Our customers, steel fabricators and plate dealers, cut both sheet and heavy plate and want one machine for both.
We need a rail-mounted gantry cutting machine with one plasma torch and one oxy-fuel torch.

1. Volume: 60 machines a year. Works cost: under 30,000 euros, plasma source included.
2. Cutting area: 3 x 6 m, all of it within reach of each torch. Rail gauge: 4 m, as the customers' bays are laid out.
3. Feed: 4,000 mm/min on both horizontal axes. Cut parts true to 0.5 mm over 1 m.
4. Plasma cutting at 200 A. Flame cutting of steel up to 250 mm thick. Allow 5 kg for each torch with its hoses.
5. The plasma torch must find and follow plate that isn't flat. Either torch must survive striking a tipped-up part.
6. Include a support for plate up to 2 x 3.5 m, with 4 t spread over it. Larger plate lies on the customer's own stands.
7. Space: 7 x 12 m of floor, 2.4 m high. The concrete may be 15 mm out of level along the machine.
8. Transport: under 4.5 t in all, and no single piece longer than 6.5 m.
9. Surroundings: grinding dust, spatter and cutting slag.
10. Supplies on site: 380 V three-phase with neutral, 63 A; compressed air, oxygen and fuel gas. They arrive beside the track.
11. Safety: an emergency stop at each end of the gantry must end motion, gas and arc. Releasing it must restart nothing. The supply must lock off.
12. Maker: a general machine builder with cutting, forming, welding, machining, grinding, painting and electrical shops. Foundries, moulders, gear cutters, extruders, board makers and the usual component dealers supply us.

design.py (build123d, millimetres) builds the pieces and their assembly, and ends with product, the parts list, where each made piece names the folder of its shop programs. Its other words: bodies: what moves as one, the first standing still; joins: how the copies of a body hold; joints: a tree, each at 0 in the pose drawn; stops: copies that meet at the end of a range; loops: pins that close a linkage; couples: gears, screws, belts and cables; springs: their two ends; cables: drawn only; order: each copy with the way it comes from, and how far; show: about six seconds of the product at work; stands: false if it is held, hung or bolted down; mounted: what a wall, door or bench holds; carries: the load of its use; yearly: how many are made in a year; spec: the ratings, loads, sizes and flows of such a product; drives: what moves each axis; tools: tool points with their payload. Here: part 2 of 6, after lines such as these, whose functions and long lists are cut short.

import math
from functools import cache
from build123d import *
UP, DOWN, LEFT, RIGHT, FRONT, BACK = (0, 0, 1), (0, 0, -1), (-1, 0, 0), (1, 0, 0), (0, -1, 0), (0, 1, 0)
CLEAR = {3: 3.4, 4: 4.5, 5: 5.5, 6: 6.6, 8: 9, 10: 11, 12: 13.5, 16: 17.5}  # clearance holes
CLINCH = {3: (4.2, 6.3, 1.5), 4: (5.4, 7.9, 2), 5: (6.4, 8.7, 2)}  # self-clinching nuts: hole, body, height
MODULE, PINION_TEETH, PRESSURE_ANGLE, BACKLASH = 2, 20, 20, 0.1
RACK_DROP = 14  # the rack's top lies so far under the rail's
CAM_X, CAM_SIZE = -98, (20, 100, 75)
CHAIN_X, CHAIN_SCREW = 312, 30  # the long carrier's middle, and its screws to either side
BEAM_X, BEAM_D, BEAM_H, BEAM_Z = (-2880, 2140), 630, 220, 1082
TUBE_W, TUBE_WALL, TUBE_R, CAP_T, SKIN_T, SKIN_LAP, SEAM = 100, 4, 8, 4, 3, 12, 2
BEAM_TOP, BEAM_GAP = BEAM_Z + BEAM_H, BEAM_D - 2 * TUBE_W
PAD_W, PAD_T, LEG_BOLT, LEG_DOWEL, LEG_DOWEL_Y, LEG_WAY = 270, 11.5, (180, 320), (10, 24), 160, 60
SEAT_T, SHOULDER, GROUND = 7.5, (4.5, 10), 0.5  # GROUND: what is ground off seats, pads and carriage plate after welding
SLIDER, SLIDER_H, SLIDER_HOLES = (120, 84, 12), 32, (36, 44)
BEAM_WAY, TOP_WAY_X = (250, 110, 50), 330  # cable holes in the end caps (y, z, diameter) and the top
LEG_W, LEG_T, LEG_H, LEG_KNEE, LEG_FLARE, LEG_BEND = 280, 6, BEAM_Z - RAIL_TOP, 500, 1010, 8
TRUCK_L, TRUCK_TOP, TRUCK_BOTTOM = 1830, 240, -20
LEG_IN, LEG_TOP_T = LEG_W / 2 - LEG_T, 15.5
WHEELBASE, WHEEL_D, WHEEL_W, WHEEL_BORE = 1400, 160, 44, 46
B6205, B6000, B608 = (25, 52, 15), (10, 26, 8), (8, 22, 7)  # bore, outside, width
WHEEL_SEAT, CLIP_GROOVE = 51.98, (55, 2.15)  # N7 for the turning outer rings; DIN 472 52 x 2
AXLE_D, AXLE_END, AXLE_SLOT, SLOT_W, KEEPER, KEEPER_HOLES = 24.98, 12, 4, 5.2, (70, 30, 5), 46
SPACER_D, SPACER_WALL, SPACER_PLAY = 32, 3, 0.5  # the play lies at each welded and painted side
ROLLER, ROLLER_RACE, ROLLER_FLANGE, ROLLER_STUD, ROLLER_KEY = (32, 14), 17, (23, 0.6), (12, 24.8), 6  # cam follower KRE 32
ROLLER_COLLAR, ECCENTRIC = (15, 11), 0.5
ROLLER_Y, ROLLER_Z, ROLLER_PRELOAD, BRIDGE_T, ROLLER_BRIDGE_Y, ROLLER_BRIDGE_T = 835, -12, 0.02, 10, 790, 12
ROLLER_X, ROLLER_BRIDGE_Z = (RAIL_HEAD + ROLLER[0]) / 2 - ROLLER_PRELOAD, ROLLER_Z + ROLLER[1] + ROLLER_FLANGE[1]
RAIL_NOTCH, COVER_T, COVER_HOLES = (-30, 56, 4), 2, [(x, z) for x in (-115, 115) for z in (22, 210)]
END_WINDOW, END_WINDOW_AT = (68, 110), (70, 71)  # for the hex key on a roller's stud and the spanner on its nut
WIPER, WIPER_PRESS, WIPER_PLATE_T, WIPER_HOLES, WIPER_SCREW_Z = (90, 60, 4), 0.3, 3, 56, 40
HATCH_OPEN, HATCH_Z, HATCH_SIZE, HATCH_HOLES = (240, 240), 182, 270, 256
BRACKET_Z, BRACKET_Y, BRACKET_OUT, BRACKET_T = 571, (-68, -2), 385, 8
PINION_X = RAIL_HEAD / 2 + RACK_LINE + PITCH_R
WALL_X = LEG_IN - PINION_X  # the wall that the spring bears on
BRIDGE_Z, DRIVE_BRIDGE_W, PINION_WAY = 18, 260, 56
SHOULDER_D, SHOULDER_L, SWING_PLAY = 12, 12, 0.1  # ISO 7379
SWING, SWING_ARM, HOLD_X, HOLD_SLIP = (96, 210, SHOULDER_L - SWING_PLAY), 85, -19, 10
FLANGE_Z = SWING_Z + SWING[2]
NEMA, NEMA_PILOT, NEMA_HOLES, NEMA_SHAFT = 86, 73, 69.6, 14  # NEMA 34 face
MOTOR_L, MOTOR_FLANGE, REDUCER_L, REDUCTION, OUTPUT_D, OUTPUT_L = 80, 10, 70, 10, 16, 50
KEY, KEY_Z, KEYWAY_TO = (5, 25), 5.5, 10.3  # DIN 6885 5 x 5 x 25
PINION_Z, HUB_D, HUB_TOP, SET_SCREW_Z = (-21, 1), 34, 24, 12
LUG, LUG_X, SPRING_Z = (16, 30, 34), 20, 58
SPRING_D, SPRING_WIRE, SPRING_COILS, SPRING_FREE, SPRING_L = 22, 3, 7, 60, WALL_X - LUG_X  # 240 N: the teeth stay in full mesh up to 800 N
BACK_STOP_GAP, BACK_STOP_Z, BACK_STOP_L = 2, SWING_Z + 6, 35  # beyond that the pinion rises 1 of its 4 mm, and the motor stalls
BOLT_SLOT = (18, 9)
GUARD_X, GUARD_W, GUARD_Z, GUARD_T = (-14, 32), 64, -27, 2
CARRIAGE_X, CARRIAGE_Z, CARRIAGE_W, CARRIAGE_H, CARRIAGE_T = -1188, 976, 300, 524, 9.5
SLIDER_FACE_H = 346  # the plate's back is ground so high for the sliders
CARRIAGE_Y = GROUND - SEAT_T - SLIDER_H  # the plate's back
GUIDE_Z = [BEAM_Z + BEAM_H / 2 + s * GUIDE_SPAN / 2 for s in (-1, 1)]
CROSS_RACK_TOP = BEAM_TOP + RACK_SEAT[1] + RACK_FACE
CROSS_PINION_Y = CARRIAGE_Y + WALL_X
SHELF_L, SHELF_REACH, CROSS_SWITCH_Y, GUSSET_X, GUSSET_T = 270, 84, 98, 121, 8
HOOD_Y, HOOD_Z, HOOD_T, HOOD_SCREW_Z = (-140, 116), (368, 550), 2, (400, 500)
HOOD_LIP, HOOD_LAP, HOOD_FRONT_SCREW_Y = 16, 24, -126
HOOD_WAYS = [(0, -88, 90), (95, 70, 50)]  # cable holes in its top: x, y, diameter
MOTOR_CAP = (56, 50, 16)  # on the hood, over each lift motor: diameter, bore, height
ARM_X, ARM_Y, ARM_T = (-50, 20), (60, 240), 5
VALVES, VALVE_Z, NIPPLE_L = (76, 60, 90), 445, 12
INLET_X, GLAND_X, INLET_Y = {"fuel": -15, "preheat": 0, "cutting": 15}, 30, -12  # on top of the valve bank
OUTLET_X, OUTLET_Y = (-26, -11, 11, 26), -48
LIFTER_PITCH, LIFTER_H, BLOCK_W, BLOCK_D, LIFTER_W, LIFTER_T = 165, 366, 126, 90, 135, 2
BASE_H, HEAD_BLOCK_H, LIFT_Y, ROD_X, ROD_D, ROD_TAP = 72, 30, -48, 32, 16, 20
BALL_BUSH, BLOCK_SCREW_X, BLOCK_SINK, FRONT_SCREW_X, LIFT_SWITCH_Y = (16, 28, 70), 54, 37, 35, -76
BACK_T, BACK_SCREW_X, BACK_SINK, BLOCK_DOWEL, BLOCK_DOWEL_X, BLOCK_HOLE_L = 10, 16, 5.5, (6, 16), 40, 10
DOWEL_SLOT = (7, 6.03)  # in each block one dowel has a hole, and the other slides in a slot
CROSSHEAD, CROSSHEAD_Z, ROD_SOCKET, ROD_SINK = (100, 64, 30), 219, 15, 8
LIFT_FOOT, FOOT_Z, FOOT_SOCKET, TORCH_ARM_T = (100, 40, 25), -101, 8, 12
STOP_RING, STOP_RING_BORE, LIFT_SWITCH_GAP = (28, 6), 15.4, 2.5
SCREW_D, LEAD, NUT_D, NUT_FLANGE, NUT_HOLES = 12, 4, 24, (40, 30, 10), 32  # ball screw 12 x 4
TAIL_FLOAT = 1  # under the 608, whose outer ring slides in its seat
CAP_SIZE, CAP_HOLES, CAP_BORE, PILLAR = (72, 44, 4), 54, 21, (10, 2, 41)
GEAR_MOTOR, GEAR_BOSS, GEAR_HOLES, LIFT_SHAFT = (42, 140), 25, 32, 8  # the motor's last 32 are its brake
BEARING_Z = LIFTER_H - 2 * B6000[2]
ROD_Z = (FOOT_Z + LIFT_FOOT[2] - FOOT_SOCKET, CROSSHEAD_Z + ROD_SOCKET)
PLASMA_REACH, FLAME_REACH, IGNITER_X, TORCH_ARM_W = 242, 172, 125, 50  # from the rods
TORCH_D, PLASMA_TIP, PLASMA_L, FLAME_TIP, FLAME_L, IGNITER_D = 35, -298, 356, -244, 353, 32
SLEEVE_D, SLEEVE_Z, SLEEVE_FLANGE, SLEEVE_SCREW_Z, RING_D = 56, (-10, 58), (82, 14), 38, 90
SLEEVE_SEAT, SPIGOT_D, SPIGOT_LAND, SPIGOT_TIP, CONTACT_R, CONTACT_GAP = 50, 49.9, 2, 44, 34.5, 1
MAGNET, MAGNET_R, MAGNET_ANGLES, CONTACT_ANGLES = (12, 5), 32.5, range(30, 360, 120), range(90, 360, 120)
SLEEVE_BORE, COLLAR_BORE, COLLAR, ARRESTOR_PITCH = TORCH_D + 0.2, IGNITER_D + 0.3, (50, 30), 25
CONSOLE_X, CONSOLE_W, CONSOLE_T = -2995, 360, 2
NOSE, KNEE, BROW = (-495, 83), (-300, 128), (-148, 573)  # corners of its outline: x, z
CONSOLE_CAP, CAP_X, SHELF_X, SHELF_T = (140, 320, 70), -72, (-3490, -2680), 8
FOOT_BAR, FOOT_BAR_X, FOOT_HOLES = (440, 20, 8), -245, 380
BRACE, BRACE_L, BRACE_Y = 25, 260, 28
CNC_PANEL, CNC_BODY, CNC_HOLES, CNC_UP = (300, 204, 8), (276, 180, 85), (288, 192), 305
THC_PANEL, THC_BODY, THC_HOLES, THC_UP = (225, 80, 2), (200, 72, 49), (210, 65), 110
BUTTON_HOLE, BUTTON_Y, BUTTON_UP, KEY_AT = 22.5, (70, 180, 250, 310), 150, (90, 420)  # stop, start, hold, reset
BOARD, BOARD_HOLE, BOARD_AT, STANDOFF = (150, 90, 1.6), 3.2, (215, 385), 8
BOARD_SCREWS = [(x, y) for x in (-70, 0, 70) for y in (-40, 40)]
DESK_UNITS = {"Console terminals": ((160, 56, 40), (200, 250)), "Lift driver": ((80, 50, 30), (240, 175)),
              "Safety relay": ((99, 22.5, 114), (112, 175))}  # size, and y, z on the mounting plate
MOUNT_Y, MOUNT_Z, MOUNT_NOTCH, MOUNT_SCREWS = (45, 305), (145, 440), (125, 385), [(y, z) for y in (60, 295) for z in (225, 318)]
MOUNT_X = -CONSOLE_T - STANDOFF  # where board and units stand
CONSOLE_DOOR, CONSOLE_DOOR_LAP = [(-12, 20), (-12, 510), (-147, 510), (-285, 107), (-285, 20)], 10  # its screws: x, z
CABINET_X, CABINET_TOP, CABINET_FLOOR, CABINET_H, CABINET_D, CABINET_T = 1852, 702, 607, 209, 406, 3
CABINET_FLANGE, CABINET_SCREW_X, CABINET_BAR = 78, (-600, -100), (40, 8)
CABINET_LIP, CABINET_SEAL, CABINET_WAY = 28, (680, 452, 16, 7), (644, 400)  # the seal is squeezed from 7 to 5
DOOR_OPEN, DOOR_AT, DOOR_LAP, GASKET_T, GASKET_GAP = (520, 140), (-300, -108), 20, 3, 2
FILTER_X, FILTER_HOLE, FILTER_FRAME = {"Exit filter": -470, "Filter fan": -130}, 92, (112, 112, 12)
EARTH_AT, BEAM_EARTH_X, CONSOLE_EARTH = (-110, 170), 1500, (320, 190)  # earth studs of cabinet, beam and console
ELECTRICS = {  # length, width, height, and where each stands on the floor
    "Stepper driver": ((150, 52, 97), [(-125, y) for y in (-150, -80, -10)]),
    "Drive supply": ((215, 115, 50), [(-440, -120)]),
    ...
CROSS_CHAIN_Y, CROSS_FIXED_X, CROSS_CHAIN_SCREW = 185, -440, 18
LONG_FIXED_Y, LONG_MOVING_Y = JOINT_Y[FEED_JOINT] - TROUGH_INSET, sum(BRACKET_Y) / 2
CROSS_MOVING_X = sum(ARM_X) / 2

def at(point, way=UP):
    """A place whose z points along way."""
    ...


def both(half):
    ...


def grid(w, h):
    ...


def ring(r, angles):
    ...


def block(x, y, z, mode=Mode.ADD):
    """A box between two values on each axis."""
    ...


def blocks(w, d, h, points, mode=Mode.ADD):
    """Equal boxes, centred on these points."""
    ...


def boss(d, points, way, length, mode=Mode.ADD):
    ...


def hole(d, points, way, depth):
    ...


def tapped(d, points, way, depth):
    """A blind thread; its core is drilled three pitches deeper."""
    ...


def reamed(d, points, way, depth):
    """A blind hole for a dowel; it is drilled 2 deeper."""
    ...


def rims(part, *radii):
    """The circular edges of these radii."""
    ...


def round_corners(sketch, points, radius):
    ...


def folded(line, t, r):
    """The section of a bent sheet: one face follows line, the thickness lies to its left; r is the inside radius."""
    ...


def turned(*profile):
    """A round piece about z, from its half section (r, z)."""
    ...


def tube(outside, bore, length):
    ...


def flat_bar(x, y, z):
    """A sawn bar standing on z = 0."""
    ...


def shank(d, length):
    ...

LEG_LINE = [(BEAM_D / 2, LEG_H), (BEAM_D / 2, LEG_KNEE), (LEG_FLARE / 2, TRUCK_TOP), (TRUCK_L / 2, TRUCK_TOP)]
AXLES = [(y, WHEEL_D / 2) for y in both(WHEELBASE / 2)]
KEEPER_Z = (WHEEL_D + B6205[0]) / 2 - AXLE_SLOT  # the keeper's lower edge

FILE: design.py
KEEPER_SCREWS = [(y + v, KEEPER_Z + KEEPER[1] / 2 + 2) for y, _ in AXLES for v in both(KEEPER_HOLES / 2)]
HATCH_SCREWS = [(y, HATCH_Z + z) for y, z in grid(HATCH_HOLES, HATCH_HOLES - 80)]


def make_inner_side():
    with BuildPart() as side:
        with BuildSketch(Plane.YZ) as outline:
            Polygon((0, LEG_H), (0, TRUCK_BOTTOM), (TRUCK_L / 2, TRUCK_BOTTOM), *LEG_LINE[::-1], align=None)
            round_corners(outline, LEG_LINE[1:3], LEG_BEND)
            mirror(about=Plane.YZ)
        extrude(amount=LEG_T)
        hole(B6205[0], [(0, y, z) for y, z in AXLES], RIGHT, LEG_T)
    return side.part


def make_outer_side():
    with BuildPart() as side:
        add(make_inner_side())
        with BuildSketch(Plane.YZ):
            with Locations((0, HATCH_Z)):
                RectangleRounded(*HATCH_OPEN, 12)
            with Locations((SWING_ARM, SPRING_Z - RACK_DROP)):
                SlotOverall(*BOLT_SLOT)
        extrude(amount=LEG_T, mode=Mode.SUBTRACT)
        hole(6, [(0, y, z) for y, z in KEEPER_SCREWS + HATCH_SCREWS], RIGHT, LEG_T)
        hole(8, [(0, SWING_ARM, BACK_STOP_Z - RACK_DROP)], RIGHT, LEG_T)
    return side.part


def make_leg_front():
    """The leg's face, its flare and the truck's top in one strip."""
    with BuildPart() as front:
        with BuildSketch(Plane.YZ):
            add(folded(LEG_LINE[::-1], LEG_T, LEG_BEND))
        extrude(amount=LEG_IN, both=True)
    return front.part


def make_leg_top():
    with BuildPart() as top:
        add(flat_bar(2 * LEG_IN, BEAM_D - 2 * LEG_T, LEG_TOP_T))
        hole(12, [(x, y, 0) for x, y in grid(*LEG_BOLT)], UP, LEG_TOP_T)
        hole(LEG_DOWEL[0], [(0, y, 0) for y in both(LEG_DOWEL_Y)], UP, LEG_TOP_T)
        Hole(LEG_WAY / 2)
    return top.part


def drive_holes(x):
    """In a plate that carries a rack drive with its pinion at x."""
    hole(PINION_WAY, [(x, 0, 0)], UP, BRIDGE_T)
    hole(10, [(x, -SWING_ARM, 0), (x + HOLD_X, SWING_ARM, 0)], UP, BRIDGE_T)


def make_drive_bridge():
    with BuildPart() as bridge:
        add(flat_bar(2 * LEG_IN, DRIVE_BRIDGE_W, BRIDGE_T))
        drive_holes(PINION_X)
        hole(12, [(CAM_X, 0, 0)], UP, BRIDGE_T)  # M12 x 1 for the limit switch
    return bridge.part


def make_roller_bridge():
    with BuildPart() as bridge:
        block(both(LEG_IN), (ROLLER_BRIDGE_Y - ROLLER_Y, TRUCK_L / 2 - LEG_T - ROLLER_Y), (0, ROLLER_BRIDGE_T))
        hole(ROLLER_COLLAR[0], [(x, ECCENTRIC, 0) for x in both(ROLLER_X)], UP, ROLLER_BRIDGE_T)
    return bridge.part


def truck_end(half, top, t):
    """A plate across the truck, notched for rail and rack."""
    with BuildPart() as plate:
        block(both(half), both(t / 2), (TRUCK_BOTTOM, top))
        block((-RAIL_NOTCH[1], RAIL_NOTCH[1]), both(t), (TRUCK_BOTTOM, -RACK_DROP + 4), Mode.SUBTRACT)
        block(both(RAIL_NOTCH[0]), both(t), (TRUCK_BOTTOM, RAIL_NOTCH[2]), Mode.SUBTRACT)
    return plate.part


WIPER_SCREWS = [(x, WIPER_SCREW_Z) for x in both(WIPER_HOLES / 2)]


def make_truck_end():
    with BuildPart() as end:
        add(truck_end(LEG_IN, TRUCK_TOP - LEG_T, LEG_T))
        with BuildSketch(Plane.XZ):
            with Locations(*[(x, END_WINDOW_AT[1]) for x in both(END_WINDOW_AT[0])]):
                RectangleRounded(*END_WINDOW, 4)
        extrude(amount=LEG_T, both=True, mode=Mode.SUBTRACT)
        hole(6, [(x, -LEG_T / 2, z) for x, z in COVER_HOLES + WIPER_SCREWS], BACK, LEG_T)
    return end.part


def make_truck_cover():
    with BuildPart() as cover:
        add(truck_end(LEG_W / 2, TRUCK_TOP, COVER_T))
        fillet(cover.edges().filter_by(Axis.Y).group_by(Axis.Z)[-1], 4)
        hole(CLEAR[6], [(x, -COVER_T / 2, z) for x, z in COVER_HOLES + WIPER_SCREWS], BACK, COVER_T)
    return cover.part


def wiper(low, t):
    with BuildPart() as plate:
        with BuildSketch(Plane.XZ):
            with Locations((0, low)):
                RectangleRounded(WIPER[0], WIPER[1] - low, 3, align=(Align.CENTER, Align.MIN))
            with Locations(*WIPER_SCREWS):
                SlotOverall(12, CLEAR[6], rotation=90, mode=Mode.SUBTRACT)
        extrude(amount=-t)
    return plate.part


def make_wiper():
    return wiper(-WIPER_PRESS, WIPER[2])


def make_wiper_plate():
    return wiper(6, WIPER_PLATE_T)


def make_hatch():
    with BuildPart() as hatch:
        with BuildSketch(Plane.YZ):
            with Locations((0, HATCH_Z)):
                RectangleRounded(HATCH_SIZE + 10, HATCH_SIZE - 14, 8)
        extrude(amount=COVER_T)
        hole(CLEAR[6], [(0, y, z) for y, z in HATCH_SCREWS], RIGHT, COVER_T)
    return hatch.part


def make_chain_bracket():
    with BuildPart() as bracket:
        with BuildSketch(Plane.XZ.offset(-BRACKET_Y[0])):
            add(folded([(BRACKET_OUT, 0), (LEG_W / 2, 0), (LEG_W / 2, -90)], BRACKET_T, 1.5 * BRACKET_T))
        extrude(amount=BRACKET_Y[0] - BRACKET_Y[1])
        hole(6, [(CHAIN_X + x, LONG_MOVING_Y, 0) for x in both(CHAIN_SCREW)], DOWN, BRACKET_T)
    return bracket.part


def make_wheel():
    """Two 6205 bearings lie between its shoulder and a circlip."""
    r, w, seat, width = WHEEL_D / 2, WHEEL_W / 2, WHEEL_SEAT / 2, B6205[2]
    groove, slot = CLIP_GROOVE[0] / 2, width + CLIP_GROOVE[1]
    return turned((WHEEL_BORE / 2, -w), (r - 1, -w), (r, 1 - w), (r, w - 1), (r - 1, w), (seat + 1, w), (seat, w - 1),
                  (seat, slot), (groove, slot), (groove, width), (seat, width), (seat, -width), (WHEEL_BORE / 2, -width))


def make_axle():
    r = B6205[0] / 2
    with BuildPart() as axle:
        boss(AXLE_D, [(-LEG_W / 2 - 2, 0, 0)], RIGHT, LEG_W + 2 + AXLE_END)
        chamfer(axle.edges().filter_by(GeomType.CIRCLE), 1)
        block((LEG_W / 2, LEG_W / 2 + SLOT_W), both(r), (r - AXLE_SLOT, r), Mode.SUBTRACT)
    return axle.part


def make_axle_spacer():
    return tube(SPACER_D, SPACER_D - 2 * SPACER_WALL, LEG_IN - B6205[2] - SPACER_PLAY)


def make_keeper():
    length, height, t = KEEPER
    with BuildPart() as keeper:
        block((0, t), both(length / 2), (0, height))
        fillet(keeper.edges().filter_by(Axis.X), 3)
        hole(CLEAR[6], [(0, y, KEEPER_SCREWS[0][1] - KEEPER_Z) for y in both(KEEPER_HOLES / 2)], RIGHT, t)
    return keeper.part


def make_roller_stud():
    """The cam follower's fixed part; a hex key in its end turns the eccentric collar, and holds it while the nut is tightened."""
    (flange, t), (d, length), width, play = ROLLER_FLANGE, ROLLER_STUD, ROLLER[1], 0.05
    face, end = width + t, width + t + length
    with BuildPart() as stud:
        add(turned((0, -t), (flange / 2, -t), (flange / 2, -play), (ROLLER_RACE / 2, -play), (ROLLER_RACE / 2, width + play),
                   (flange / 2, width + play), (flange / 2, face), (d / 2, face), (d / 2, end - 1), (d / 2 - 1, end), (0, end)))
        boss(ROLLER_COLLAR[0] - 0.03, [(0, ECCENTRIC, face)], UP, ROLLER_COLLAR[1])
        with BuildSketch(Plane.XY.offset(end)):
            RegularPolygon(ROLLER_KEY / 2, 6, major_radius=False)
        extrude(amount=-ROLLER_KEY, mode=Mode.SUBTRACT)
    return stud.part


def make_roller_ring():
    """The cam follower's thick ring; its needles aren't drawn."""
    with BuildPart() as roller:
        add(tube(ROLLER[0], ROLLER_RACE + 0.1, ROLLER[1]))
        chamfer(rims(roller, ROLLER[0] / 2), 0.6)
    return roller.part


# Rack drive

def make_swing_plate():
    w, length, t = SWING
    with BuildPart() as plate:
        add(flat_bar(w, length, t))
        fillet(plate.edges().filter_by(Axis.Z), 6)
        Hole(NEMA_PILOT / 2)
        hole(CLEAR[6], [(x, y, 0) for x, y in grid(NEMA_HOLES, NEMA_HOLES)], UP, t)
        hole(11, [(x, y, 0) for x, y in grid(NEMA_HOLES, NEMA_HOLES)], UP, 6.5)
        hole(SHOULDER_D, [(0, -SWING_ARM, 0)], UP, t)
        with BuildSketch():
            with Locations((HOLD_X - HOLD_SLIP / 2 + 0.5, SWING_ARM)):
                SlotCenterToCenter(HOLD_SLIP + 1, SHOULDER_D + 2.5, rotation=8)
        extrude(amount=t, mode=Mode.SUBTRACT)
    return plate.part


def make_spring_lug():
    with BuildPart() as lug:
        add(flat_bar(*LUG))
        hole(8, [(-LUG[0] / 2, 0, SPRING_Z - FLANGE_Z)], RIGHT, LUG[0])
    return lug.part


def make_mesh_spring():
    return tube(SPRING_D, SPRING_D - 2 * SPRING_WIRE, SPRING_L)


def make_pinion_guard():
    """A folded cup under the drive bridge, open only toward the rack."""
    (near, far), w, t = GUARD_X, GUARD_W / 2, GUARD_T
    with BuildPart() as guard:
        with BuildSketch(Plane.XZ):
            add(folded([(near, GUARD_Z), (far, GUARD_Z), (far, BRIDGE_Z)], t, t))
        extrude(amount=w - 3 * t, both=True)
        with BuildSketch(Plane.YZ.offset(near)):
            add(folded([(-w, BRIDGE_Z), (-w, GUARD_Z), (w, GUARD_Z), (w, BRIDGE_Z)], t, t))
        extrude(amount=far - near - 3 * t)
    return guard.part


def gear_outline(module, teeth):
    """Involute teeth with a tooth on +x."""
    pressure, r = math.radians(PRESSURE_ANGLE), module * teeth / 2
    base, root, tip = r * math.cos(pressure), r - 1.25 * module, r + module
    involute = lambda a: math.tan(a) - a
    half = lambda v: math.degrees((math.pi * module / 2 - BACKLASH) / (2 * r) + involute(pressure) - involute(math.acos(base / v)))
    radii, step = [base + (tip - base) * (k / 4) ** 1.5 for k in range(5)], 360 / teeth
    with BuildSketch() as gear:
        with BuildLine():
            for a in (k * step for k in range(teeth)):
                up, down = ([ring(v, [a + s * half(v)])[0] for v in radii] for s in both(1))
                feet = ring(root, [a - half(base) - 1, a + half(base) + 1, a + step - half(base) - 1])
                Line(feet[0], up[0])
                Spline(*up)
                RadiusArc(up[-1], down[-1], -tip)
                Spline(*down)
                Line(down[0], feet[1])
                RadiusArc(feet[1], feet[2], -root)
        make_face()
    return gear.sketch


def make_pinion():
    low, high = PINION_Z
    with BuildPart() as pinion:
        with BuildSketch(Plane.XY.offset(low)):
            add(gear_outline(MODULE, PINION_TEETH))
        extrude(amount=high - low)
        boss(HUB_D, [(0, 0, high)], UP, HUB_TOP - high)
        hole(OUTPUT_D, [(0, 0, low)], UP, HUB_TOP - low)
        chamfer(max(rims(pinion, OUTPUT_D / 2), key=lambda e: e.center().Z), 0.5)
        block((0, KEYWAY_TO), both(KEY[0] / 2), (low, HUB_TOP), Mode.SUBTRACT)
        hole(5, [(0, 0, SET_SCREW_Z)], RIGHT, HUB_D)
    return pinion.part


def make_key(play=0.0):
    with BuildPart() as key:
        with BuildSketch(Plane.YZ.offset(OUTPUT_D / 2 - 3)):
            with Locations((0, KEY_Z)):
                SlotOverall(KEY[1] + play, KEY[0], rotation=90)
        extrude(amount=KEY[0])
    return key.part


def nema_body(length):
    with BuildPart() as body:
        add(flat_bar(NEMA, NEMA, length))
        chamfer(body.edges().filter_by(Axis.Z), 3)
    return body.part


def make_reducer_case():
    """Its output face lies on z = 0; the planets aren't drawn."""
    with BuildPart() as case:
        add(nema_body(REDUCER_L))
        with BuildSketch(Plane.XY.offset(18)):
            Rectangle(NEMA, NEMA)
            Circle(NEMA / 2 - 2, mode=Mode.SUBTRACT)
        extrude(amount=REDUCER_L - 36, mode=Mode.SUBTRACT)  # the ring gear between the flanges
        boss(NEMA_PILOT - 0.04, [(0, 0, 0)], DOWN, 3)
        add(turned((0, -3), (10.05, -3), (10.05, 15), (30, 15), (30, 36), (16.05, 36), (16.05, REDUCER_L - 2), (NEMA_PILOT / 2 + 0.02, REDUCER_L - 2),
                   (NEMA_PILOT / 2 + 0.02, REDUCER_L), (0, REDUCER_L)), mode=Mode.SUBTRACT)
        hole(6, [(x, y, 0) for x, y in grid(NEMA_HOLES, NEMA_HOLES)], UP, 12)
        hole(6, [(x, y, REDUCER_L) for x, y in grid(NEMA_HOLES, NEMA_HOLES)], DOWN, 12)
    return case.part


def make_reducer_output():
    with BuildPart() as shaft:
        add(turned(*shank(OUTPUT_D - 0.02, OUTPUT_L)[:3], (OUTPUT_D / 2 - 0.01, HUB_TOP - FLANGE_Z), (10, HUB_TOP - FLANGE_Z), (10, 15.1), (29, 15.1),
                   (29, 34), (4, 34), (4, 22), (0, 22)))
        with Locations((0, 0, -FLANGE_Z)):
            add(make_key(0.1), mode=Mode.SUBTRACT)
    return shaft.part


def make_reducer_input():
    """The sun gear's shaft, with a keyed hub for the motor's."""
    with BuildPart() as hub:
        add(turned((0, 22.1), (3.9, 22.1), (3.9, 34.1), (20, 34.1), (20, 35.9), (16, 35.9), (16, REDUCER_L - 4), (NEMA_SHAFT / 2, REDUCER_L - 4),
                   (NEMA_SHAFT / 2, 37.5), (0, 37.5)))
        block((0, NEMA_SHAFT / 2 + 2.3), both(KEY[0] / 2), (38, REDUCER_L), Mode.SUBTRACT)
    return hub.part


def make_stepper_stator():
    with BuildPart() as stator:
        add(nema_body(MOTOR_L))
        for x, y in grid(NEMA, NEMA):
            block((x, 0.64 * x), (y, 0.64 * y), (MOTOR_FLANGE, MOTOR_L), Mode.SUBTRACT)
        boss(NEMA_PILOT, [(0, 0, 0)], DOWN, 1.6)
        add(turned((0, -2), (7.05, -2), (7.05, 14), (26.2, 14), (26.2, 66), (7.05, 66), (7.05, 77), (0, 77)), mode=Mode.SUBTRACT)
        hole(CLEAR[6], [(x, y, 0) for x, y in grid(NEMA_HOLES, NEMA_HOLES)], UP, MOTOR_FLANGE)
        boss(14, [(0, NEMA / 2, MOTOR_L - 12)], BACK, 10)  # keyed socket
    return stator.part


def make_stepper_rotor():
    with BuildPart() as rotor:
        add(turned(*shank(NEMA_SHAFT, 32)[:3], (7, 14.1), (26, 14.1), (26, 65.9), (7, 65.9), (7, 76), (0, 76)))
        block((0, NEMA_SHAFT / 2 + 2), both(KEY[0] / 2), (-30, -5))  # its key
    return rotor.part


# Carriage

LIFTER_X = both(LIFTER_PITCH / 2)
SLIDER_SCREWS = [(x + u, z - CARRIAGE_Z + v) for x in LIFTER_X for z in GUIDE_Z for u, v in grid(*SLIDER_HOLES)]
BLOCK_Z = (BASE_H / 2, LIFTER_H - HEAD_BLOCK_H / 2)
BLOCK_SCREWS = [(x, z) for z in BLOCK_Z for x in both(BLOCK_SCREW_X)]
VALVE_SCREWS = [(x, VALVE_Z) for x in both(VALVES[0] / 2 + 6)]
SHELF_Z = CROSS_RACK_TOP + BRIDGE_Z - CARRIAGE_Z


def make_carriage_plate():
    with BuildPart() as plate:
        with BuildSketch(Plane.XZ):
            RectangleRounded(CARRIAGE_W, CARRIAGE_H, 4, align=(Align.CENTER, Align.MIN))
            with Locations((SWING_ARM, CROSS_RACK_TOP + SPRING_Z - CARRIAGE_Z)):
                SlotOverall(*BOLT_SLOT, mode=Mode.SUBTRACT)
        extrude(amount=CARRIAGE_T)
        block(both(CARRIAGE_W / 2), (-GROUND, 0), (0, SLIDER_FACE_H), Mode.SUBTRACT)
        hole(8, [(SWING_ARM, 0, CROSS_RACK_TOP + BACK_STOP_Z - CARRIAGE_Z)], FRONT, CARRIAGE_T)
        hole(CLEAR[6], [(x, 0, z) for x, z in SLIDER_SCREWS], FRONT, CARRIAGE_T)
        hole(6, [(u + x, 0, z) for u in LIFTER_X for x, z in BLOCK_SCREWS], FRONT, CARRIAGE_T)
        hole(5, [(x, 0, z) for x, z in VALVE_SCREWS], FRONT, CARRIAGE_T)
        for side in both(1):
            tapped(4, [(side * CARRIAGE_W / 2, -CARRIAGE_T / 2, z) for z in HOOD_SCREW_Z], (-side, 0, 0), 8)
    return plate.part


def make_drive_shelf():
    with BuildPart() as shelf:
        block((-SHELF_REACH, WALL_X), both(SHELF_L / 2), (0, BRIDGE_T))
        fillet(shelf.edges().filter_by(Axis.Z).group_by(Axis.X)[0], 8)
        drive_holes(0)
        hole(12, [(CROSS_PINION_Y - CROSS_SWITCH_Y, 0, 0)], UP, BRIDGE_T)  # M12 x 1 for the limit switch
    return shelf.part


def make_shelf_gusset():
    """Its tongue meets the buffers."""
    reach, tongue = WALL_X + 12, CROSS_RACK_TOP + BRIDGE_Z - BEAM_TOP - 5
    with BuildPart() as gusset:
        with BuildSketch(Plane.YZ):
            Polygon((0, 0), (0, -24), (36, -24), (46, -tongue), (reach, -tongue), (reach, 0), align=None)
        extrude(amount=GUSSET_T / 2, both=True)
    return gusset.part


def make_hood():
    (front, back), (low, top) = HOOD_Y, HOOD_Z
    with BuildPart() as hood:
        with BuildSketch(Plane.YZ):
            add(folded([(back, low), (back, top), (front, top), (front, top - HOOD_LIP)], HOOD_T, HOOD_T))
        extrude(amount=CARRIAGE_W / 2, both=True)
        for x, y, d in HOOD_WAYS:
            hole(d, [(x, y, top)], DOWN, HOOD_T)
        hole(MOTOR_CAP[1], [(x, FACE_Y + LIFT_Y, top) for x in LIFTER_X], DOWN, HOOD_T)
    return hood.part


def make_motor_cap():
    """It gives the brake of a lift motor room above the hood's top."""
    d, bore, h = MOTOR_CAP
    return turned((0, h - HOOD_T), (bore / 2, h - HOOD_T), (bore / 2, 0), (d / 2, 0), (d / 2, h), (0, h))


def make_hood_side():
    with BuildPart() as side:
        block(both(HOOD_T / 2), (HOOD_Y[0] + HOOD_T, HOOD_Y[1]), HOOD_Z)
        fillet(side.edges().filter_by(Axis.X), 2 * HOOD_T)
        hole(CLEAR[4], [(-HOOD_T / 2, CARRIAGE_Y - CARRIAGE_T / 2, z) for z in HOOD_SCREW_Z], RIGHT, HOOD_T)
        hole(CLINCH[4][0], [(-HOOD_T / 2, HOOD_FRONT_SCREW_Y, z) for z in HOOD_SCREW_Z], RIGHT, HOOD_T)
    return side.part


def make_hood_front():
    """It comes off by itself, and lays the valves, their hoses and both lift motors open; to come out, a motor needs the whole hood off."""
    w, face, edge = CARRIAGE_W / 2 + 2 * HOOD_T, HOOD_Y[0] - HOOD_T, HOOD_Y[0] + HOOD_LAP
    with BuildPart() as front:
        with BuildSketch(Plane.XY.offset(HOOD_Z[0])):
            add(folded([(-w, edge), (-w, face), (w, face), (w, edge)], HOOD_T, HOOD_T))
        extrude(amount=HOOD_Z[1] - HOOD_Z[0])
        hole(CLEAR[4], [(-w, HOOD_FRONT_SCREW_Y, z) for z in HOOD_SCREW_Z], RIGHT, 2 * w)
    return front.part


def make_chain_arm():
    with BuildPart() as arm:
        block(ARM_X, ARM_Y, (0, ARM_T))
        fillet(arm.edges().filter_by(Axis.Z), 5)
        hole(5, [(CROSS_MOVING_X, CROSS_CHAIN_Y + y, 0) for y in both(CROSS_CHAIN_SCREW)], UP, ARM_T)
    return arm.part


def make_valve_bank():
    """Preheat oxygen, fuel, ignition gas and cutting oxygen on one manifold."""
    w, d, h = VALVES
    with BuildPart() as bank:
        block(both(w / 2), (-24, 0), both(h / 2))
        block(both(w / 2 + 12), (-4, 0), both(10))
        for x, z in grid(w / 2, h / 2):
            block((x - 15, x + 15), (-d, -24), (z - 17, z + 17))
        block(both(w / 2), (-d, -24), (h / 2 - 6, h / 2))
        boss(10, [*[(x, INLET_Y, h / 2) for x in (*INLET_X.values(), *both(GLAND_X))], *[(x, OUTLET_Y, h / 2) for x in OUTLET_X]], UP, NIPPLE_L)
        hole(CLEAR[5], [(x, 0, z - VALVE_Z) for x, z in VALVE_SCREWS], FRONT, 4)
    return bank.part


# Torch lifters

RODS = [(x, LIFT_Y) for x in both(ROD_X)]
PILLARS = [(x, LIFT_Y) for x in both(CAP_HOLES / 2)]
NUT_SCREWS, GEAR_SCREWS = ring(NUT_HOLES / 2, range(45, 360, 90)), ring(GEAR_HOLES / 2, range(45, 360, 90))
FRONT_SCREWS = [(x, z) for z in BLOCK_Z for x in both(FRONT_SCREW_X)]
BACK_SCREWS, BLOCK_DOWELS = ([(x, z) for z in BLOCK_Z for x in both(half)] for half in (BACK_SCREW_X, BLOCK_DOWEL_X))
LEAD_IN = 0.5


def lifter_block(height):
    """Dowelled and screwed to the lifter's back, and with it to the carriage; it carries the cover."""
    with BuildPart() as part:
        block(both(BLOCK_W / 2), (-BLOCK_D, -BACK_T), (0, height))
        reamed(BLOCK_DOWEL[0], [(x, -BACK_T, height / 2) for x in both(BLOCK_DOWEL_X)], FRONT, BLOCK_HOLE_L)
        with BuildSketch(Plane.XZ.offset(BACK_T)):
            with Locations((BLOCK_DOWEL_X, height / 2)):
                SlotOverall(*DOWEL_SLOT)
        extrude(amount=BLOCK_HOLE_L, mode=Mode.SUBTRACT)
        tapped(5, [(x, -BACK_T, height / 2) for x in both(BACK_SCREW_X)], FRONT, BLOCK_HOLE_L)
        hole(CLEAR[6], [(x, -BLOCK_D, height / 2) for x in both(BLOCK_SCREW_X)], BACK, BLOCK_D)
        hole(11, [(x, -BLOCK_D, height / 2) for x in both(BLOCK_SCREW_X)], BACK, BLOCK_SINK)
        tapped(4, [(x, -BLOCK_D, height / 2) for x in both(FRONT_SCREW_X)], BACK, 10)
    return part.part


def seat(d, points, top, depth):
    """A bore from above, with its lead-in."""
    with Locations(*[(x, y, top) for x, y in points]):
        add(turned((0, 0), (0, -depth), (d / 2, -depth), (d / 2, -LEAD_IN), (d / 2 + LEAD_IN, 0)), mode=Mode.SUBTRACT)


def make_lifter_back():
    """It holds base and head in line, so the lifter is built and run on the bench."""
    with BuildPart() as back:
        block(both(BLOCK_W / 2), (-BACK_T, 0), (0, LIFTER_H))
        hole(BLOCK_DOWEL[0], [(x, 0, z) for x, z in BLOCK_DOWELS], FRONT, BACK_T)
        hole(CLEAR[6], [(x, 0, z) for x, z in BLOCK_SCREWS], FRONT, BACK_T)
        hole(CLEAR[5], [(x, 0, z) for x, z in BACK_SCREWS], FRONT, BACK_T)
        hole(9.5, [(x, 0, z) for x, z in BACK_SCREWS], FRONT, BACK_SINK)
        hole(12, [(x - LIFTER_X[1], 0, z) for x, z in SLIDER_SCREWS if x > 0], FRONT, BACK_T)  # for the heads of the sliders' screws
    return back.part


def make_lifter_base():
    with BuildPart() as base:
        add(lifter_block(BASE_H))
        seat(BALL_BUSH[1], RODS, BASE_H, BALL_BUSH[2])
        seat(B608[1], [(0, LIFT_Y)], BASE_H, B608[2] + TAIL_FLOAT)
        hole(20, [(x, y, 0) for x, y in RODS], UP, BASE_H)
        hole(16, [(0, LIFT_Y, 0)], UP, BASE_H)
        hole(8, [(0, LIFT_SWITCH_Y, BASE_H)], DOWN, 27)  # M8 x 1 for the lower limit switch
        hole(7, [(0, LIFT_SWITCH_Y, 0)], UP, BASE_H)
    return base.part


def make_lifter_head():
    with BuildPart() as head:
        add(lifter_block(HEAD_BLOCK_H))
        seat(B6000[1], [(0, LIFT_Y)], HEAD_BLOCK_H, 2 * B6000[2])
        hole(20, [(0, LIFT_Y, 0)], UP, HEAD_BLOCK_H)
        hole(8, [(0, LIFT_SWITCH_Y, 0)], UP, HEAD_BLOCK_H)  # M8 x 1 for the upper limit switch
        tapped(5, [(x, y, HEAD_BLOCK_H) for x, y in PILLARS], DOWN, 13)
    return head.part


def make_crosshead():
    """Drawn as it is machined, with the rods' sockets below."""
    h = CROSSHEAD[2]
    with BuildPart() as head:
        add(flat_bar(*CROSSHEAD))
        seat(NUT_D, [(0, 0)], h, h)
        tapped(4, [(x, y, h) for x, y in NUT_SCREWS], DOWN, 12)
        with Locations(*[(x, 0, h) for x in both(ROD_X)]):
            CounterBoreHole(CLEAR[8] / 2, 7, ROD_SINK)
        with Locations(*[at((x, 0, 0), DOWN) for x in both(ROD_X)]):
            seat(ROD_D, [(0, 0)], 0, ROD_SOCKET)
    return head.part


def make_lift_rod():
    length = ROD_Z[1] - ROD_Z[0]
    with BuildPart() as rod:
        boss(ROD_D, [(0, 0, 0)], UP, length)
        chamfer(rod.edges().filter_by(GeomType.CIRCLE), 1)
        tapped(8, [(0, 0, 0)], UP, ROD_TAP)
        tapped(8, [(0, 0, length)], DOWN, ROD_TAP)
    return rod.part


def make_stop_ring():
    """Ends the stroke softly if a limit switch fails."""
    return tube(STOP_RING[0], STOP_RING_BORE, STOP_RING[1])


def make_lifter_foot():
    with BuildPart() as foot:
        add(flat_bar(*LIFT_FOOT))
        seat(ROD_D, [(x, 0) for x in both(ROD_X)], LIFT_FOOT[2], FOOT_SOCKET)
        hole(CLEAR[8], [(x, 0, 0) for x in both(ROD_X)], UP, LIFT_FOOT[2])
    return foot.part


def make_lifter_cover():
    w, d = LIFTER_W / 2, -BLOCK_D - LIFTER_T
    with BuildPart() as cover:
        with BuildSketch():
            add(folded([(-w, 0), (-w, d), (w, d), (w, 0)], LIFTER_T, LIFTER_T))
        extrude(amount=LIFTER_H)
        hole(CLEAR[4], [(x, d, z) for x, z in FRONT_SCREWS], BACK, LIFTER_T)
    return cover.part


def cap_plate(bore):
    with BuildPart() as plate:
        add(flat_bar(*CAP_SIZE))
        fillet(plate.edges().filter_by(Axis.Z), 5)
        Hole(bore / 2)
        hole(CLEAR[5], [(x, 0, 0) for x, _ in PILLARS], UP, CAP_SIZE[2])
    return plate.part


def make_bearing_cap():
    return cap_plate(CAP_BORE)


def make_motor_plate():
    with BuildPart() as plate:
        add(cap_plate(GEAR_BOSS + 0.2))
        hole(4.2, [(x, y, 0) for x, y in GEAR_SCREWS], UP, CAP_SIZE[2])
    return plate.part


def make_pillar():
    d, wall, length = PILLAR
    return tube(d, d - 2 * wall, length)


def make_ball_screw():
    """Its shoulder for the fixed bearings lies on z = 0; the thread is drawn plain."""
    low, seat_end, r = BASE_H - BEARING_Z, 2 * B6000[2], SCREW_D / 2
    return turned((0, low - 10), (3.5, low - 10), (4, low - 9.5), (4, low), (r, low), (r, 0), (5, 0), (5, seat_end + 10), (4, seat_end + 10),
                  (4, seat_end + 24.5), (3.5, seat_end + 25), (0, seat_end + 25))


def make_ball_nut():
    d, flats, t = NUT_FLANGE
    with BuildPart() as nut:
        boss(d, [(0, 0, 0)], UP, t)
        block(both(flats / 2), both(d), (0, t), Mode.INTERSECT)
        boss(NUT_D - 0.04, [(0, 0, 0)], DOWN, CROSSHEAD[2])
        Hole(SCREW_D / 2 + 0.2)
        hole(CLEAR[4], [(x, y, 0) for x, y in NUT_SCREWS], UP, t)
    return nut.part


def make_coupling():
    with BuildPart() as coupling:
        add(tube(20, LIFT_SHAFT, 25))
        for side, z in ((1, 9), (-1, 12), (1, 15)):
            block((-6 * side, 10 * side), both(10), (z, z + 0.8), Mode.SUBTRACT)
    return coupling.part


def make_gear_motor():
    """Its flange lies on z = 0."""
    r, length = GEAR_MOTOR[0] / 2, GEAR_MOTOR[1]
    with BuildPart() as motor:
        add(turned((4.05, -2.5), (GEAR_BOSS / 2, -2.5), (GEAR_BOSS / 2, 0), (r, 0), (r, 41), (r - 0.6, 41), (r - 0.6, length - 1), (r - 2, length),
                   (0, length), (0, 8.1), (4.05, 8.1)))
        hole(4, [(x, y, 0) for x, y in GEAR_SCREWS], UP, 8)
    return motor.part


def make_gear_shaft():
    return turned(*shank(LIFT_SHAFT, 22)[:3], (LIFT_SHAFT / 2, 8), (0, 8))


def torch_arm(reach):
    """From the rods forward to a ring with the sleeve's seat and the three contact switches, M12 x 1."""
    w, d, _ = LIFT_FOOT
    with BuildPart() as arm:
        with BuildSketch() as outline:
            RectangleRounded(w, d, 4)
            Rectangle(TORCH_ARM_W, reach, align=(Align.CENTER, Align.MAX))
            round_corners(outline, [(x, -d / 2) for x in both(TORCH_ARM_W / 2)], 15)
            with Locations((0, -reach)):
                Circle(RING_D / 2)
        extrude(amount=-TORCH_ARM_T)
        hole(CLEAR[8], [(x, 0, 0) for x in both(ROD_X)], DOWN, TORCH_ARM_T)
        hole(SLEEVE_SEAT, [(0, -reach, 0)], DOWN, TORCH_ARM_T)
        hole(12, [(x, y - reach, 0) for x, y in ring(CONTACT_R, CONTACT_ANGLES)], DOWN, TORCH_ARM_T)
    return arm.part


def make_plasma_arm():
    return torch_arm(PLASMA_REACH)


def make_flame_arm():
    with BuildPart() as arm:
        add(torch_arm(FLAME_REACH))
        block((RING_D / 2 - 6, IGNITER_X), (-FLAME_REACH - 15, 15 - FLAME_REACH), (-TORCH_ARM_T, 0))
        boss(COLLAR[0] + 12, [(IGNITER_X, -FLAME_REACH, 0)], DOWN, TORCH_ARM_T)
        hole(IGNITER_D + 2, [(IGNITER_X, -FLAME_REACH, 0)], DOWN, TORCH_ARM_T)
    return arm.part

def make_torch_sleeve():
    """Three magnets hold it on the arm. It lifts when its torch meets the plate, and tilts when it strikes something: 3.5 mm at the nozzle
    open a switch, from whichever side. Its cone centres it again."""
    (low, top), (d, t), r, bore = SLEEVE_Z, SLEEVE_FLANGE, SLEEVE_D / 2, SLEEVE_BORE / 2
    with BuildPart() as sleeve:
        add(turned((bore, low), (SPIGOT_TIP / 2, low), (SPIGOT_D / 2, -SPIGOT_LAND), (SPIGOT_D / 2, 0), (d / 2, 0), (d / 2, t), (r, t), (r, top - 1),
                   (r - 1, top), (bore + 1, top), (bore, top - 1)))
        hole(MAGNET[0] + 0.1, [(x, y, 0) for x, y in ring(MAGNET_R, MAGNET_ANGLES)], UP, MAGNET[1])
        hole(8, [(0, 0, SLEEVE_SCREW_Z)], FRONT, r)
    return sleeve.part


def make_torch_collar():
    (d, h), bore = COLLAR, COLLAR_BORE / 2
    with BuildPart() as collar:
        add(turned((bore, 0), (d / 2 - 1, 0), (d / 2, 1), (d / 2, h), (bore + 1, h), (bore, h - 1)))
        hole(8, [(0, 0, h / 3)], FRONT, d / 2)
    return collar.part


def make_plasma_torch():
    """Machine torch with a 35 mm barrel; its nozzle lies on z = 0."""
    r = TORCH_D / 2
    return turned((0, 0), (4, 0), (9, 8), (14, 26), (14, 62), (r, 66), (r, PLASMA_L - 100), (r + 3, PLASMA_L - 100), (r + 3, PLASMA_L - 15),
                  (13, PLASMA_L), (0, PLASMA_L))


def make_flame_torch():
    """Three-hose machine torch with a 35 mm barrel and its needle valves; its nozzle lies on z = 0, and its middle port takes the fuel."""
    r, inlets = TORCH_D / 2, [k * ARRESTOR_PITCH for k in (-1, 0, 1)]
    with BuildPart() as torch:
        add(turned((0, 0), (4, 0), (7, 38), (14, 38), (14, 58), (r, 62), (r, FLAME_L), (0, FLAME_L)))
        block(both(39), both(15), (FLAME_L, FLAME_L + 40))
        boss(8, [(x, -15, FLAME_L + 18) for x in inlets], FRONT, 16)
        boss(22, [(x, -31, FLAME_L + 18) for x in inlets], FRONT, 9)
        hole(16, [(x, 0, FLAME_L + 40) for x in inlets], DOWN, 12)
    return torch.part


def make_arrestor():
    return turned(*shank(16, 10), (10.5, 0), (10.5, 46), (5, 50), (5, 62), (0, 62))


def make_fuel_arrestor():
    """The groove marks its left-hand thread."""
    with BuildPart() as arrestor:
        add(make_arrestor())
        with Locations((0, 0, 5)):
            add(tube(22, 19, 1.5), mode=Mode.SUBTRACT)
    return arrestor.part


def make_igniter():
    """Pilot burner with its spark coil; its pipe points at the flame torch's nozzle."""
    with BuildPart() as igniter:
        add(turned((0, 60), (10, 60), (IGNITER_D / 2, 75), (IGNITER_D / 2, 320), (8, 335), (0, 335)))
        with BuildLine(Plane.XZ) as pipe:
            FilletPolyline((0, 62), (0, 30), (-80, 10), radius=25)
        with BuildSketch(Plane.XY.offset(62)):
            Circle(6)
        sweep(path=pipe.line)
    return igniter.part


# Console

def console_face(low, high, up):
    """A place on the console's face between two corners, so far up from the lower one; z points to the operator."""
    along = Vector(high[0] - low[0], 0, high[1] - low[1]).normalized()
    return Plane(Vector(low[0], CONSOLE_W / 2, low[1]) + along * up, x_dir=FRONT, z_dir=Vector(FRONT).cross(along)).location


CNC_PLACE, THC_PLACE = console_face(KNEE, BROW, CNC_UP), console_face(KNEE, BROW, THC_UP)
BUTTON_PLACES = [console_face(NOSE, KNEE, BUTTON_UP) * Pos(CONSOLE_W / 2 - y, 0, 0) for y in BUTTON_Y]
BOARD_PLACE = Plane((MOUNT_X, *BOARD_AT), x_dir=FRONT, z_dir=LEFT).location
BRACE_Z = BEAM_H + BRACE / 2
DESK_PLACES = {name: Plane((MOUNT_X, *where), x_dir=FRONT, z_dir=LEFT).location for name, (_, where) in DESK_UNITS.items()}
DESK_SCREWS = [(y + u, z) for size, (y, z) in DESK_UNITS.values() for u in both(size[0] / 2 + 6)]
STANDOFFS = [(BOARD_AT[0] + u, BOARD_AT[1] + v) for u, v in BOARD_SCREWS] + DESK_SCREWS


def make_console_side():
    outline = [(0, 0), (0, BROW[1]), BROW, KNEE, NOSE, (NOSE[0], 0)]
    with BuildPart() as side:
        with BuildSketch(Plane.XZ) as sketch:
            Polygon(*outline, align=None)
            round_corners(sketch, outline[1:5], 5 * CONSOLE_T)
        extrude(amount=-CONSOLE_T)
    return side.part


def console_door(lap):
    """The door's outline, so far outside its screws."""
    with BuildSketch() as outline:
        Polygon(*CONSOLE_DOOR, align=None)
        offset(amount=lap, kind=Kind.INTERSECTION)
        fillet(outline.vertices(), 6)
    return outline.sketch


def make_door_side():
    """The console's far side; the mounting plate comes out through it."""
    with BuildPart() as side:
        add(make_console_side())
        with BuildSketch(Plane.XZ):
            add(console_door(-CONSOLE_DOOR_LAP))
        extrude(amount=-CONSOLE_T, mode=Mode.SUBTRACT)
        hole(CLINCH[4][0], [(x, 0, z) for x, z in CONSOLE_DOOR], BACK, CONSOLE_T)
    return side.part


def make_console_door():
    with BuildPart() as door:
        with BuildSketch(Plane.XZ):
            add(console_door(CONSOLE_DOOR_LAP))
        extrude(amount=-CONSOLE_T)
        hole(CLEAR[4], [(x, 0, z) for x, z in CONSOLE_DOOR], BACK, CONSOLE_T)
    return door.part


def make_mounting_plate():
    """Board and units are screwed to it and wired on the bench; it is notched for the key switch."""
    with BuildPart() as plate:
        block((-CONSOLE_T, 0), MOUNT_Y, MOUNT_Z)
        block((-CONSOLE_T, 0), (0, MOUNT_NOTCH[0]), (MOUNT_NOTCH[1], BROW[1]), Mode.SUBTRACT)
        fillet(plate.edges().filter_by(Axis.X), 4)
        hole(CLINCH[3][0], [(0, y, z) for y, z in STANDOFFS], LEFT, CONSOLE_T)
        hole(CLINCH[4][0], [(0, y, z) for y, z in MOUNT_SCREWS], LEFT, CONSOLE_T)
    return plate.part


def make_console_panel():
    """Nose, desk, screen face and top in one strip."""
    with BuildPart() as panel:
        with BuildSketch(Plane.XZ.offset(-CONSOLE_T)):
            add(folded([(-70, BROW[1]), BROW, KNEE, NOSE, (NOSE[0], 0)], CONSOLE_T, 4 * CONSOLE_T))
        extrude(amount=2 * CONSOLE_T - CONSOLE_W)
        for place, (w, h, _), holes, thread in ((CNC_PLACE, CNC_BODY, CNC_HOLES, 4), (THC_PLACE, THC_BODY, THC_HOLES, 3)):
            with Locations(place):
                block(both(w / 2 + 0.3), both(h / 2 + 0.3), (-CONSOLE_T, 0), Mode.SUBTRACT)
                hole(CLINCH[thread][0], [(x, y, 0) for x, y in grid(*holes)], DOWN, CONSOLE_T)
        with Locations(*BUTTON_PLACES):
            hole(BUTTON_HOLE, [(0, 0, 0)], DOWN, CONSOLE_T)
        hole(30, [(-104, CONSOLE_W / 2 + y, BROW[1]) for y in (-90, -30, 30, 90)], DOWN, CONSOLE_T)  # vents under the cap
    return panel.part


def make_console_back():
    y, z, d = BEAM_WAY
    with BuildPart() as back:
        with BuildSketch(Plane.XZ.offset(-CONSOLE_T)):
            add(folded([(0, 0), (0, BROW[1]), (-70, BROW[1])], CONSOLE_T, 4 * CONSOLE_T))
        extrude(amount=2 * CONSOLE_T - CONSOLE_W)
        hole(d, [(0, y, z)], LEFT, CONSOLE_T)
        hole(CLEAR[8], [(0, BRACE_Y, BRACE_Z)], LEFT, CONSOLE_T)
        hole(BUTTON_HOLE, [(0, *KEY_AT)], LEFT, CONSOLE_T)
        hole(CLEAR[4], [(0, y, z) for y, z in MOUNT_SCREWS], LEFT, CONSOLE_T)
        hole(5, [(0, *CONSOLE_EARTH)], LEFT, CONSOLE_T)
    return back.part


def make_console_cap():
    """A folded lid over the vents; warm air leaves by the slots at its back."""
    (w, length, h), t = CONSOLE_CAP, CONSOLE_T
    with BuildPart() as cap:
        with BuildSketch(Plane.XZ):
            add(folded([(w / 2, 0), (w / 2, h), (-w / 2, h), (-w / 2, 0)], t, t))
        extrude(amount=length / 2 - 3 * t, both=True)
        with BuildSketch(Plane.YZ):
            add(folded([(length / 2, 0), (length / 2, h), (-length / 2, h), (-length / 2, 0)], t, t))
        extrude(amount=w / 2 - 3 * t, both=True)
        with BuildSketch(Plane.YZ.offset(w / 2)):
            with Locations((0, h / 2 - 5)):
                with GridLocations(90, 14, 3, 3):
                    SlotOverall(70, 5)
        extrude(amount=-t, mode=Mode.SUBTRACT)
    return cap.part


FOOT_BAR_Y = (CONSOLE_T + FOOT_BAR[1] / 2, CONSOLE_W - CONSOLE_T - FOOT_BAR[1] / 2)
CONSOLE_SCREWS = [(CONSOLE_X + FOOT_BAR_X + x, y) for x in both(FOOT_HOLES / 2) for y in FOOT_BAR_Y]


def make_foot_bar():
    with BuildPart() as bar:
        add(flat_bar(*FOOT_BAR))
        hole(6, [(x, 0, 0) for x in both(FOOT_HOLES / 2)], UP, FOOT_BAR[2])
    return bar.part


def make_console_shelf():
    """Its origin lies under the beam's front left corner."""
    with BuildPart() as shelf:
        block([x - BEAM_X[0] for x in SHELF_X], (0, CONSOLE_W), (-SHELF_T, 0))
        fillet(shelf.edges().filter_by(Axis.Z), 3)
        hole(CLEAR[6], [(x - BEAM_X[0], y, 0) for x, y in CONSOLE_SCREWS], DOWN, SHELF_T)
        hole(12, [(CONSOLE_X + FOOT_BAR_X - BEAM_X[0] + 40 * k, CONSOLE_W / 2, 0) for k in range(-3, 4)], DOWN, SHELF_T)  # air inlets
    return shelf.part


def make_console_brace():
    with BuildPart() as brace:
        block((0, BRACE_L), both(BRACE / 2), both(BRACE / 2))
        tapped(8, [(0, 0, 0)], RIGHT, 18)
    return brace.part


def panel_unit(panel, body, holes, screw, screen, keys):
    """A bought unit in a cut-out: its panel lies on z = 0."""
    with BuildPart() as unit:
        add(flat_bar(*panel))
        fillet(unit.edges().filter_by(Axis.Z), 2)
        block(both(body[0] / 2), both(body[1] / 2), (-body[2], 0))
        hole(CLEAR[screw], [(x, y, 0) for x, y in grid(*holes)], UP, panel[2])
        block(*screen, (panel[2] - 1, panel[2]), Mode.SUBTRACT)
        blocks(14, 14, 2, [(x, y, panel[2]) for x, y in keys])
        block((-60, 20), (-20, -5), (-body[2] - 8, -body[2]))  # sockets
    return unit.part


def make_cnc_unit():
    keys = [(52 + 20 * i, -60 + 22 * j) for i in range(5) for j in range(7)] + [(-122 + 20 * i, -45) for i in range(8)]
    return panel_unit(CNC_PANEL, CNC_BODY, CNC_HOLES, 4, ((-130, 25), (-20, 75)), keys)


def make_height_controller():
    return panel_unit(THC_PANEL, THC_BODY, THC_HOLES, 3, ((-44, 19), (4, 20)), [(x, y) for x in (-72, 47, 72) for y in both(12)])


def panel_switch(*head):
    """22 mm panel switch: the panel's face lies on z = 0."""
    return turned((0, -45), (9.5, -45), (9.5, -16), (11, -16), (11, 0), (14.5, 0), *head, (0, head[-1][1]))


def make_emergency_stop():
    return panel_switch((14.5, 10), (9, 10), (9, 18), (20, 20), (20, 27), (12, 32))


def make_push_button():
    return panel_switch((14.5, 8), (11, 8), (11, 11))


def make_key_switch():
    with BuildPart() as switch:
        add(panel_switch((14.5, 8), (10, 10)))
        block(both(1), both(11), (10, 34))
    return switch.part


def make_relay_board():
    with BuildPart() as board:
        add(flat_bar(*BOARD))
        hole(BOARD_HOLE, [(x, y, 0) for x, y in BOARD_SCREWS], UP, BOARD[2])
    return board.part


# Drive cabinet

CABINET_LINE = [(CABINET_LIP - CABINET_TOP, 0), (-CABINET_TOP, 0), (-CABINET_FLOOR, -CABINET_H), (0, -CABINET_H), (0, 0), (-CABINET_LIP, 0)]
CABINET_SCREW_Y = BEAM_D / 2 - TUBE_W / 2
UNIT_SCREWS = [(x + u, y) for size, places in ELECTRICS.values() for x, y in places for u in both(size[0] / 2 + 6)]
DOOR_SCREWS = [(DOOR_AT[0] + x, DOOR_AT[1] + z) for x, z in grid(DOOR_OPEN[0] + DOOR_LAP, 110) + grid(180, DOOR_OPEN[1] + DOOR_LAP)]


def make_cabinet_tray():
    """Floor and both ends; their lips carry the seal."""
    with BuildPart() as tray:
        with BuildSketch(Plane.XZ):
            add(folded(CABINET_LINE, CABINET_T, CABINET_T))
        extrude(amount=CABINET_D / 2, both=True)
        hole(3, [(x, y, -CABINET_H) for x, y in UNIT_SCREWS], UP, CABINET_T)
        hole(5, [(*EARTH_AT, -CABINET_H)], UP, CABINET_T)
    return tray.part


def cabinet_wall(side):
    """The front (-1) or the back (1), with the flange by which the cabinet hangs."""
    y = CABINET_D / 2
    line = [(side * y, -CABINET_H), (side * y, 0), (side * (y + CABINET_FLANGE), 0)]
    with BuildPart() as wall:
        with BuildSketch(Plane.YZ):
            add(folded(line[::-side], CABINET_T, CABINET_T))
        extrude(amount=-CABINET_TOP)
        with BuildSketch(Plane.XZ):
            Polygon((-CABINET_TOP, -2 * CABINET_T - 4), (-CABINET_TOP, -CABINET_H), (-CABINET_FLOOR, -CABINET_H), align=None)
        extrude(amount=BEAM_D, both=True, mode=Mode.SUBTRACT)
        hole(CLEAR[6], [(x, side * CABINET_SCREW_Y, 0) for x in CABINET_SCREW_X], DOWN, CABINET_T)
    return wall.part


def make_cabinet_front():
    return cabinet_wall(-1)


def make_cabinet_back():
    with BuildPart() as wall:
        add(cabinet_wall(1))
        with BuildSketch(Plane.XZ.offset(-CABINET_D / 2)):
            with Locations(DOOR_AT):
                RectangleRounded(*DOOR_OPEN, 10)
        extrude(amount=-CABINET_T, mode=Mode.SUBTRACT)
        hole(CLINCH[4][0], [(x, CABINET_D / 2, z) for x, z in DOOR_SCREWS], BACK, CABINET_T)
    return wall.part


def make_cabinet_seal():
    """Foam strip, laid round the cabinet's rim."""
    length, width, strip, t = CABINET_SEAL
    with BuildPart() as seal:
        with BuildSketch():
            Rectangle(length, width)
            Rectangle(length - 2 * strip, width - 2 * strip, mode=Mode.SUBTRACT)
        extrude(amount=t)
    return seal.part


def door_sheet(t, openings, size):
    with BuildPart() as sheet:
        with BuildSketch(Plane.XZ):
            with Locations(DOOR_AT):
                RectangleRounded(*[side + 2 * DOOR_LAP for side in DOOR_OPEN], 8)
            with Locations(*[(x, DOOR_AT[1]) for x in openings]):
                Rectangle(*size, mode=Mode.SUBTRACT)
        extrude(amount=-t)
        hole(CLEAR[4], [(x, 0, z) for x, z in DOOR_SCREWS], BACK, t)
    return sheet.part


def make_cabinet_cover():
    """The way to the breaker and the drivers; it carries the fan and the exit filter."""
    return door_sheet(COVER_T, FILTER_X.values(), (FILTER_HOLE, FILTER_HOLE))


def make_cover_gasket():
    return door_sheet(GASKET_T, DOOR_AT[:1], DOOR_OPEN)
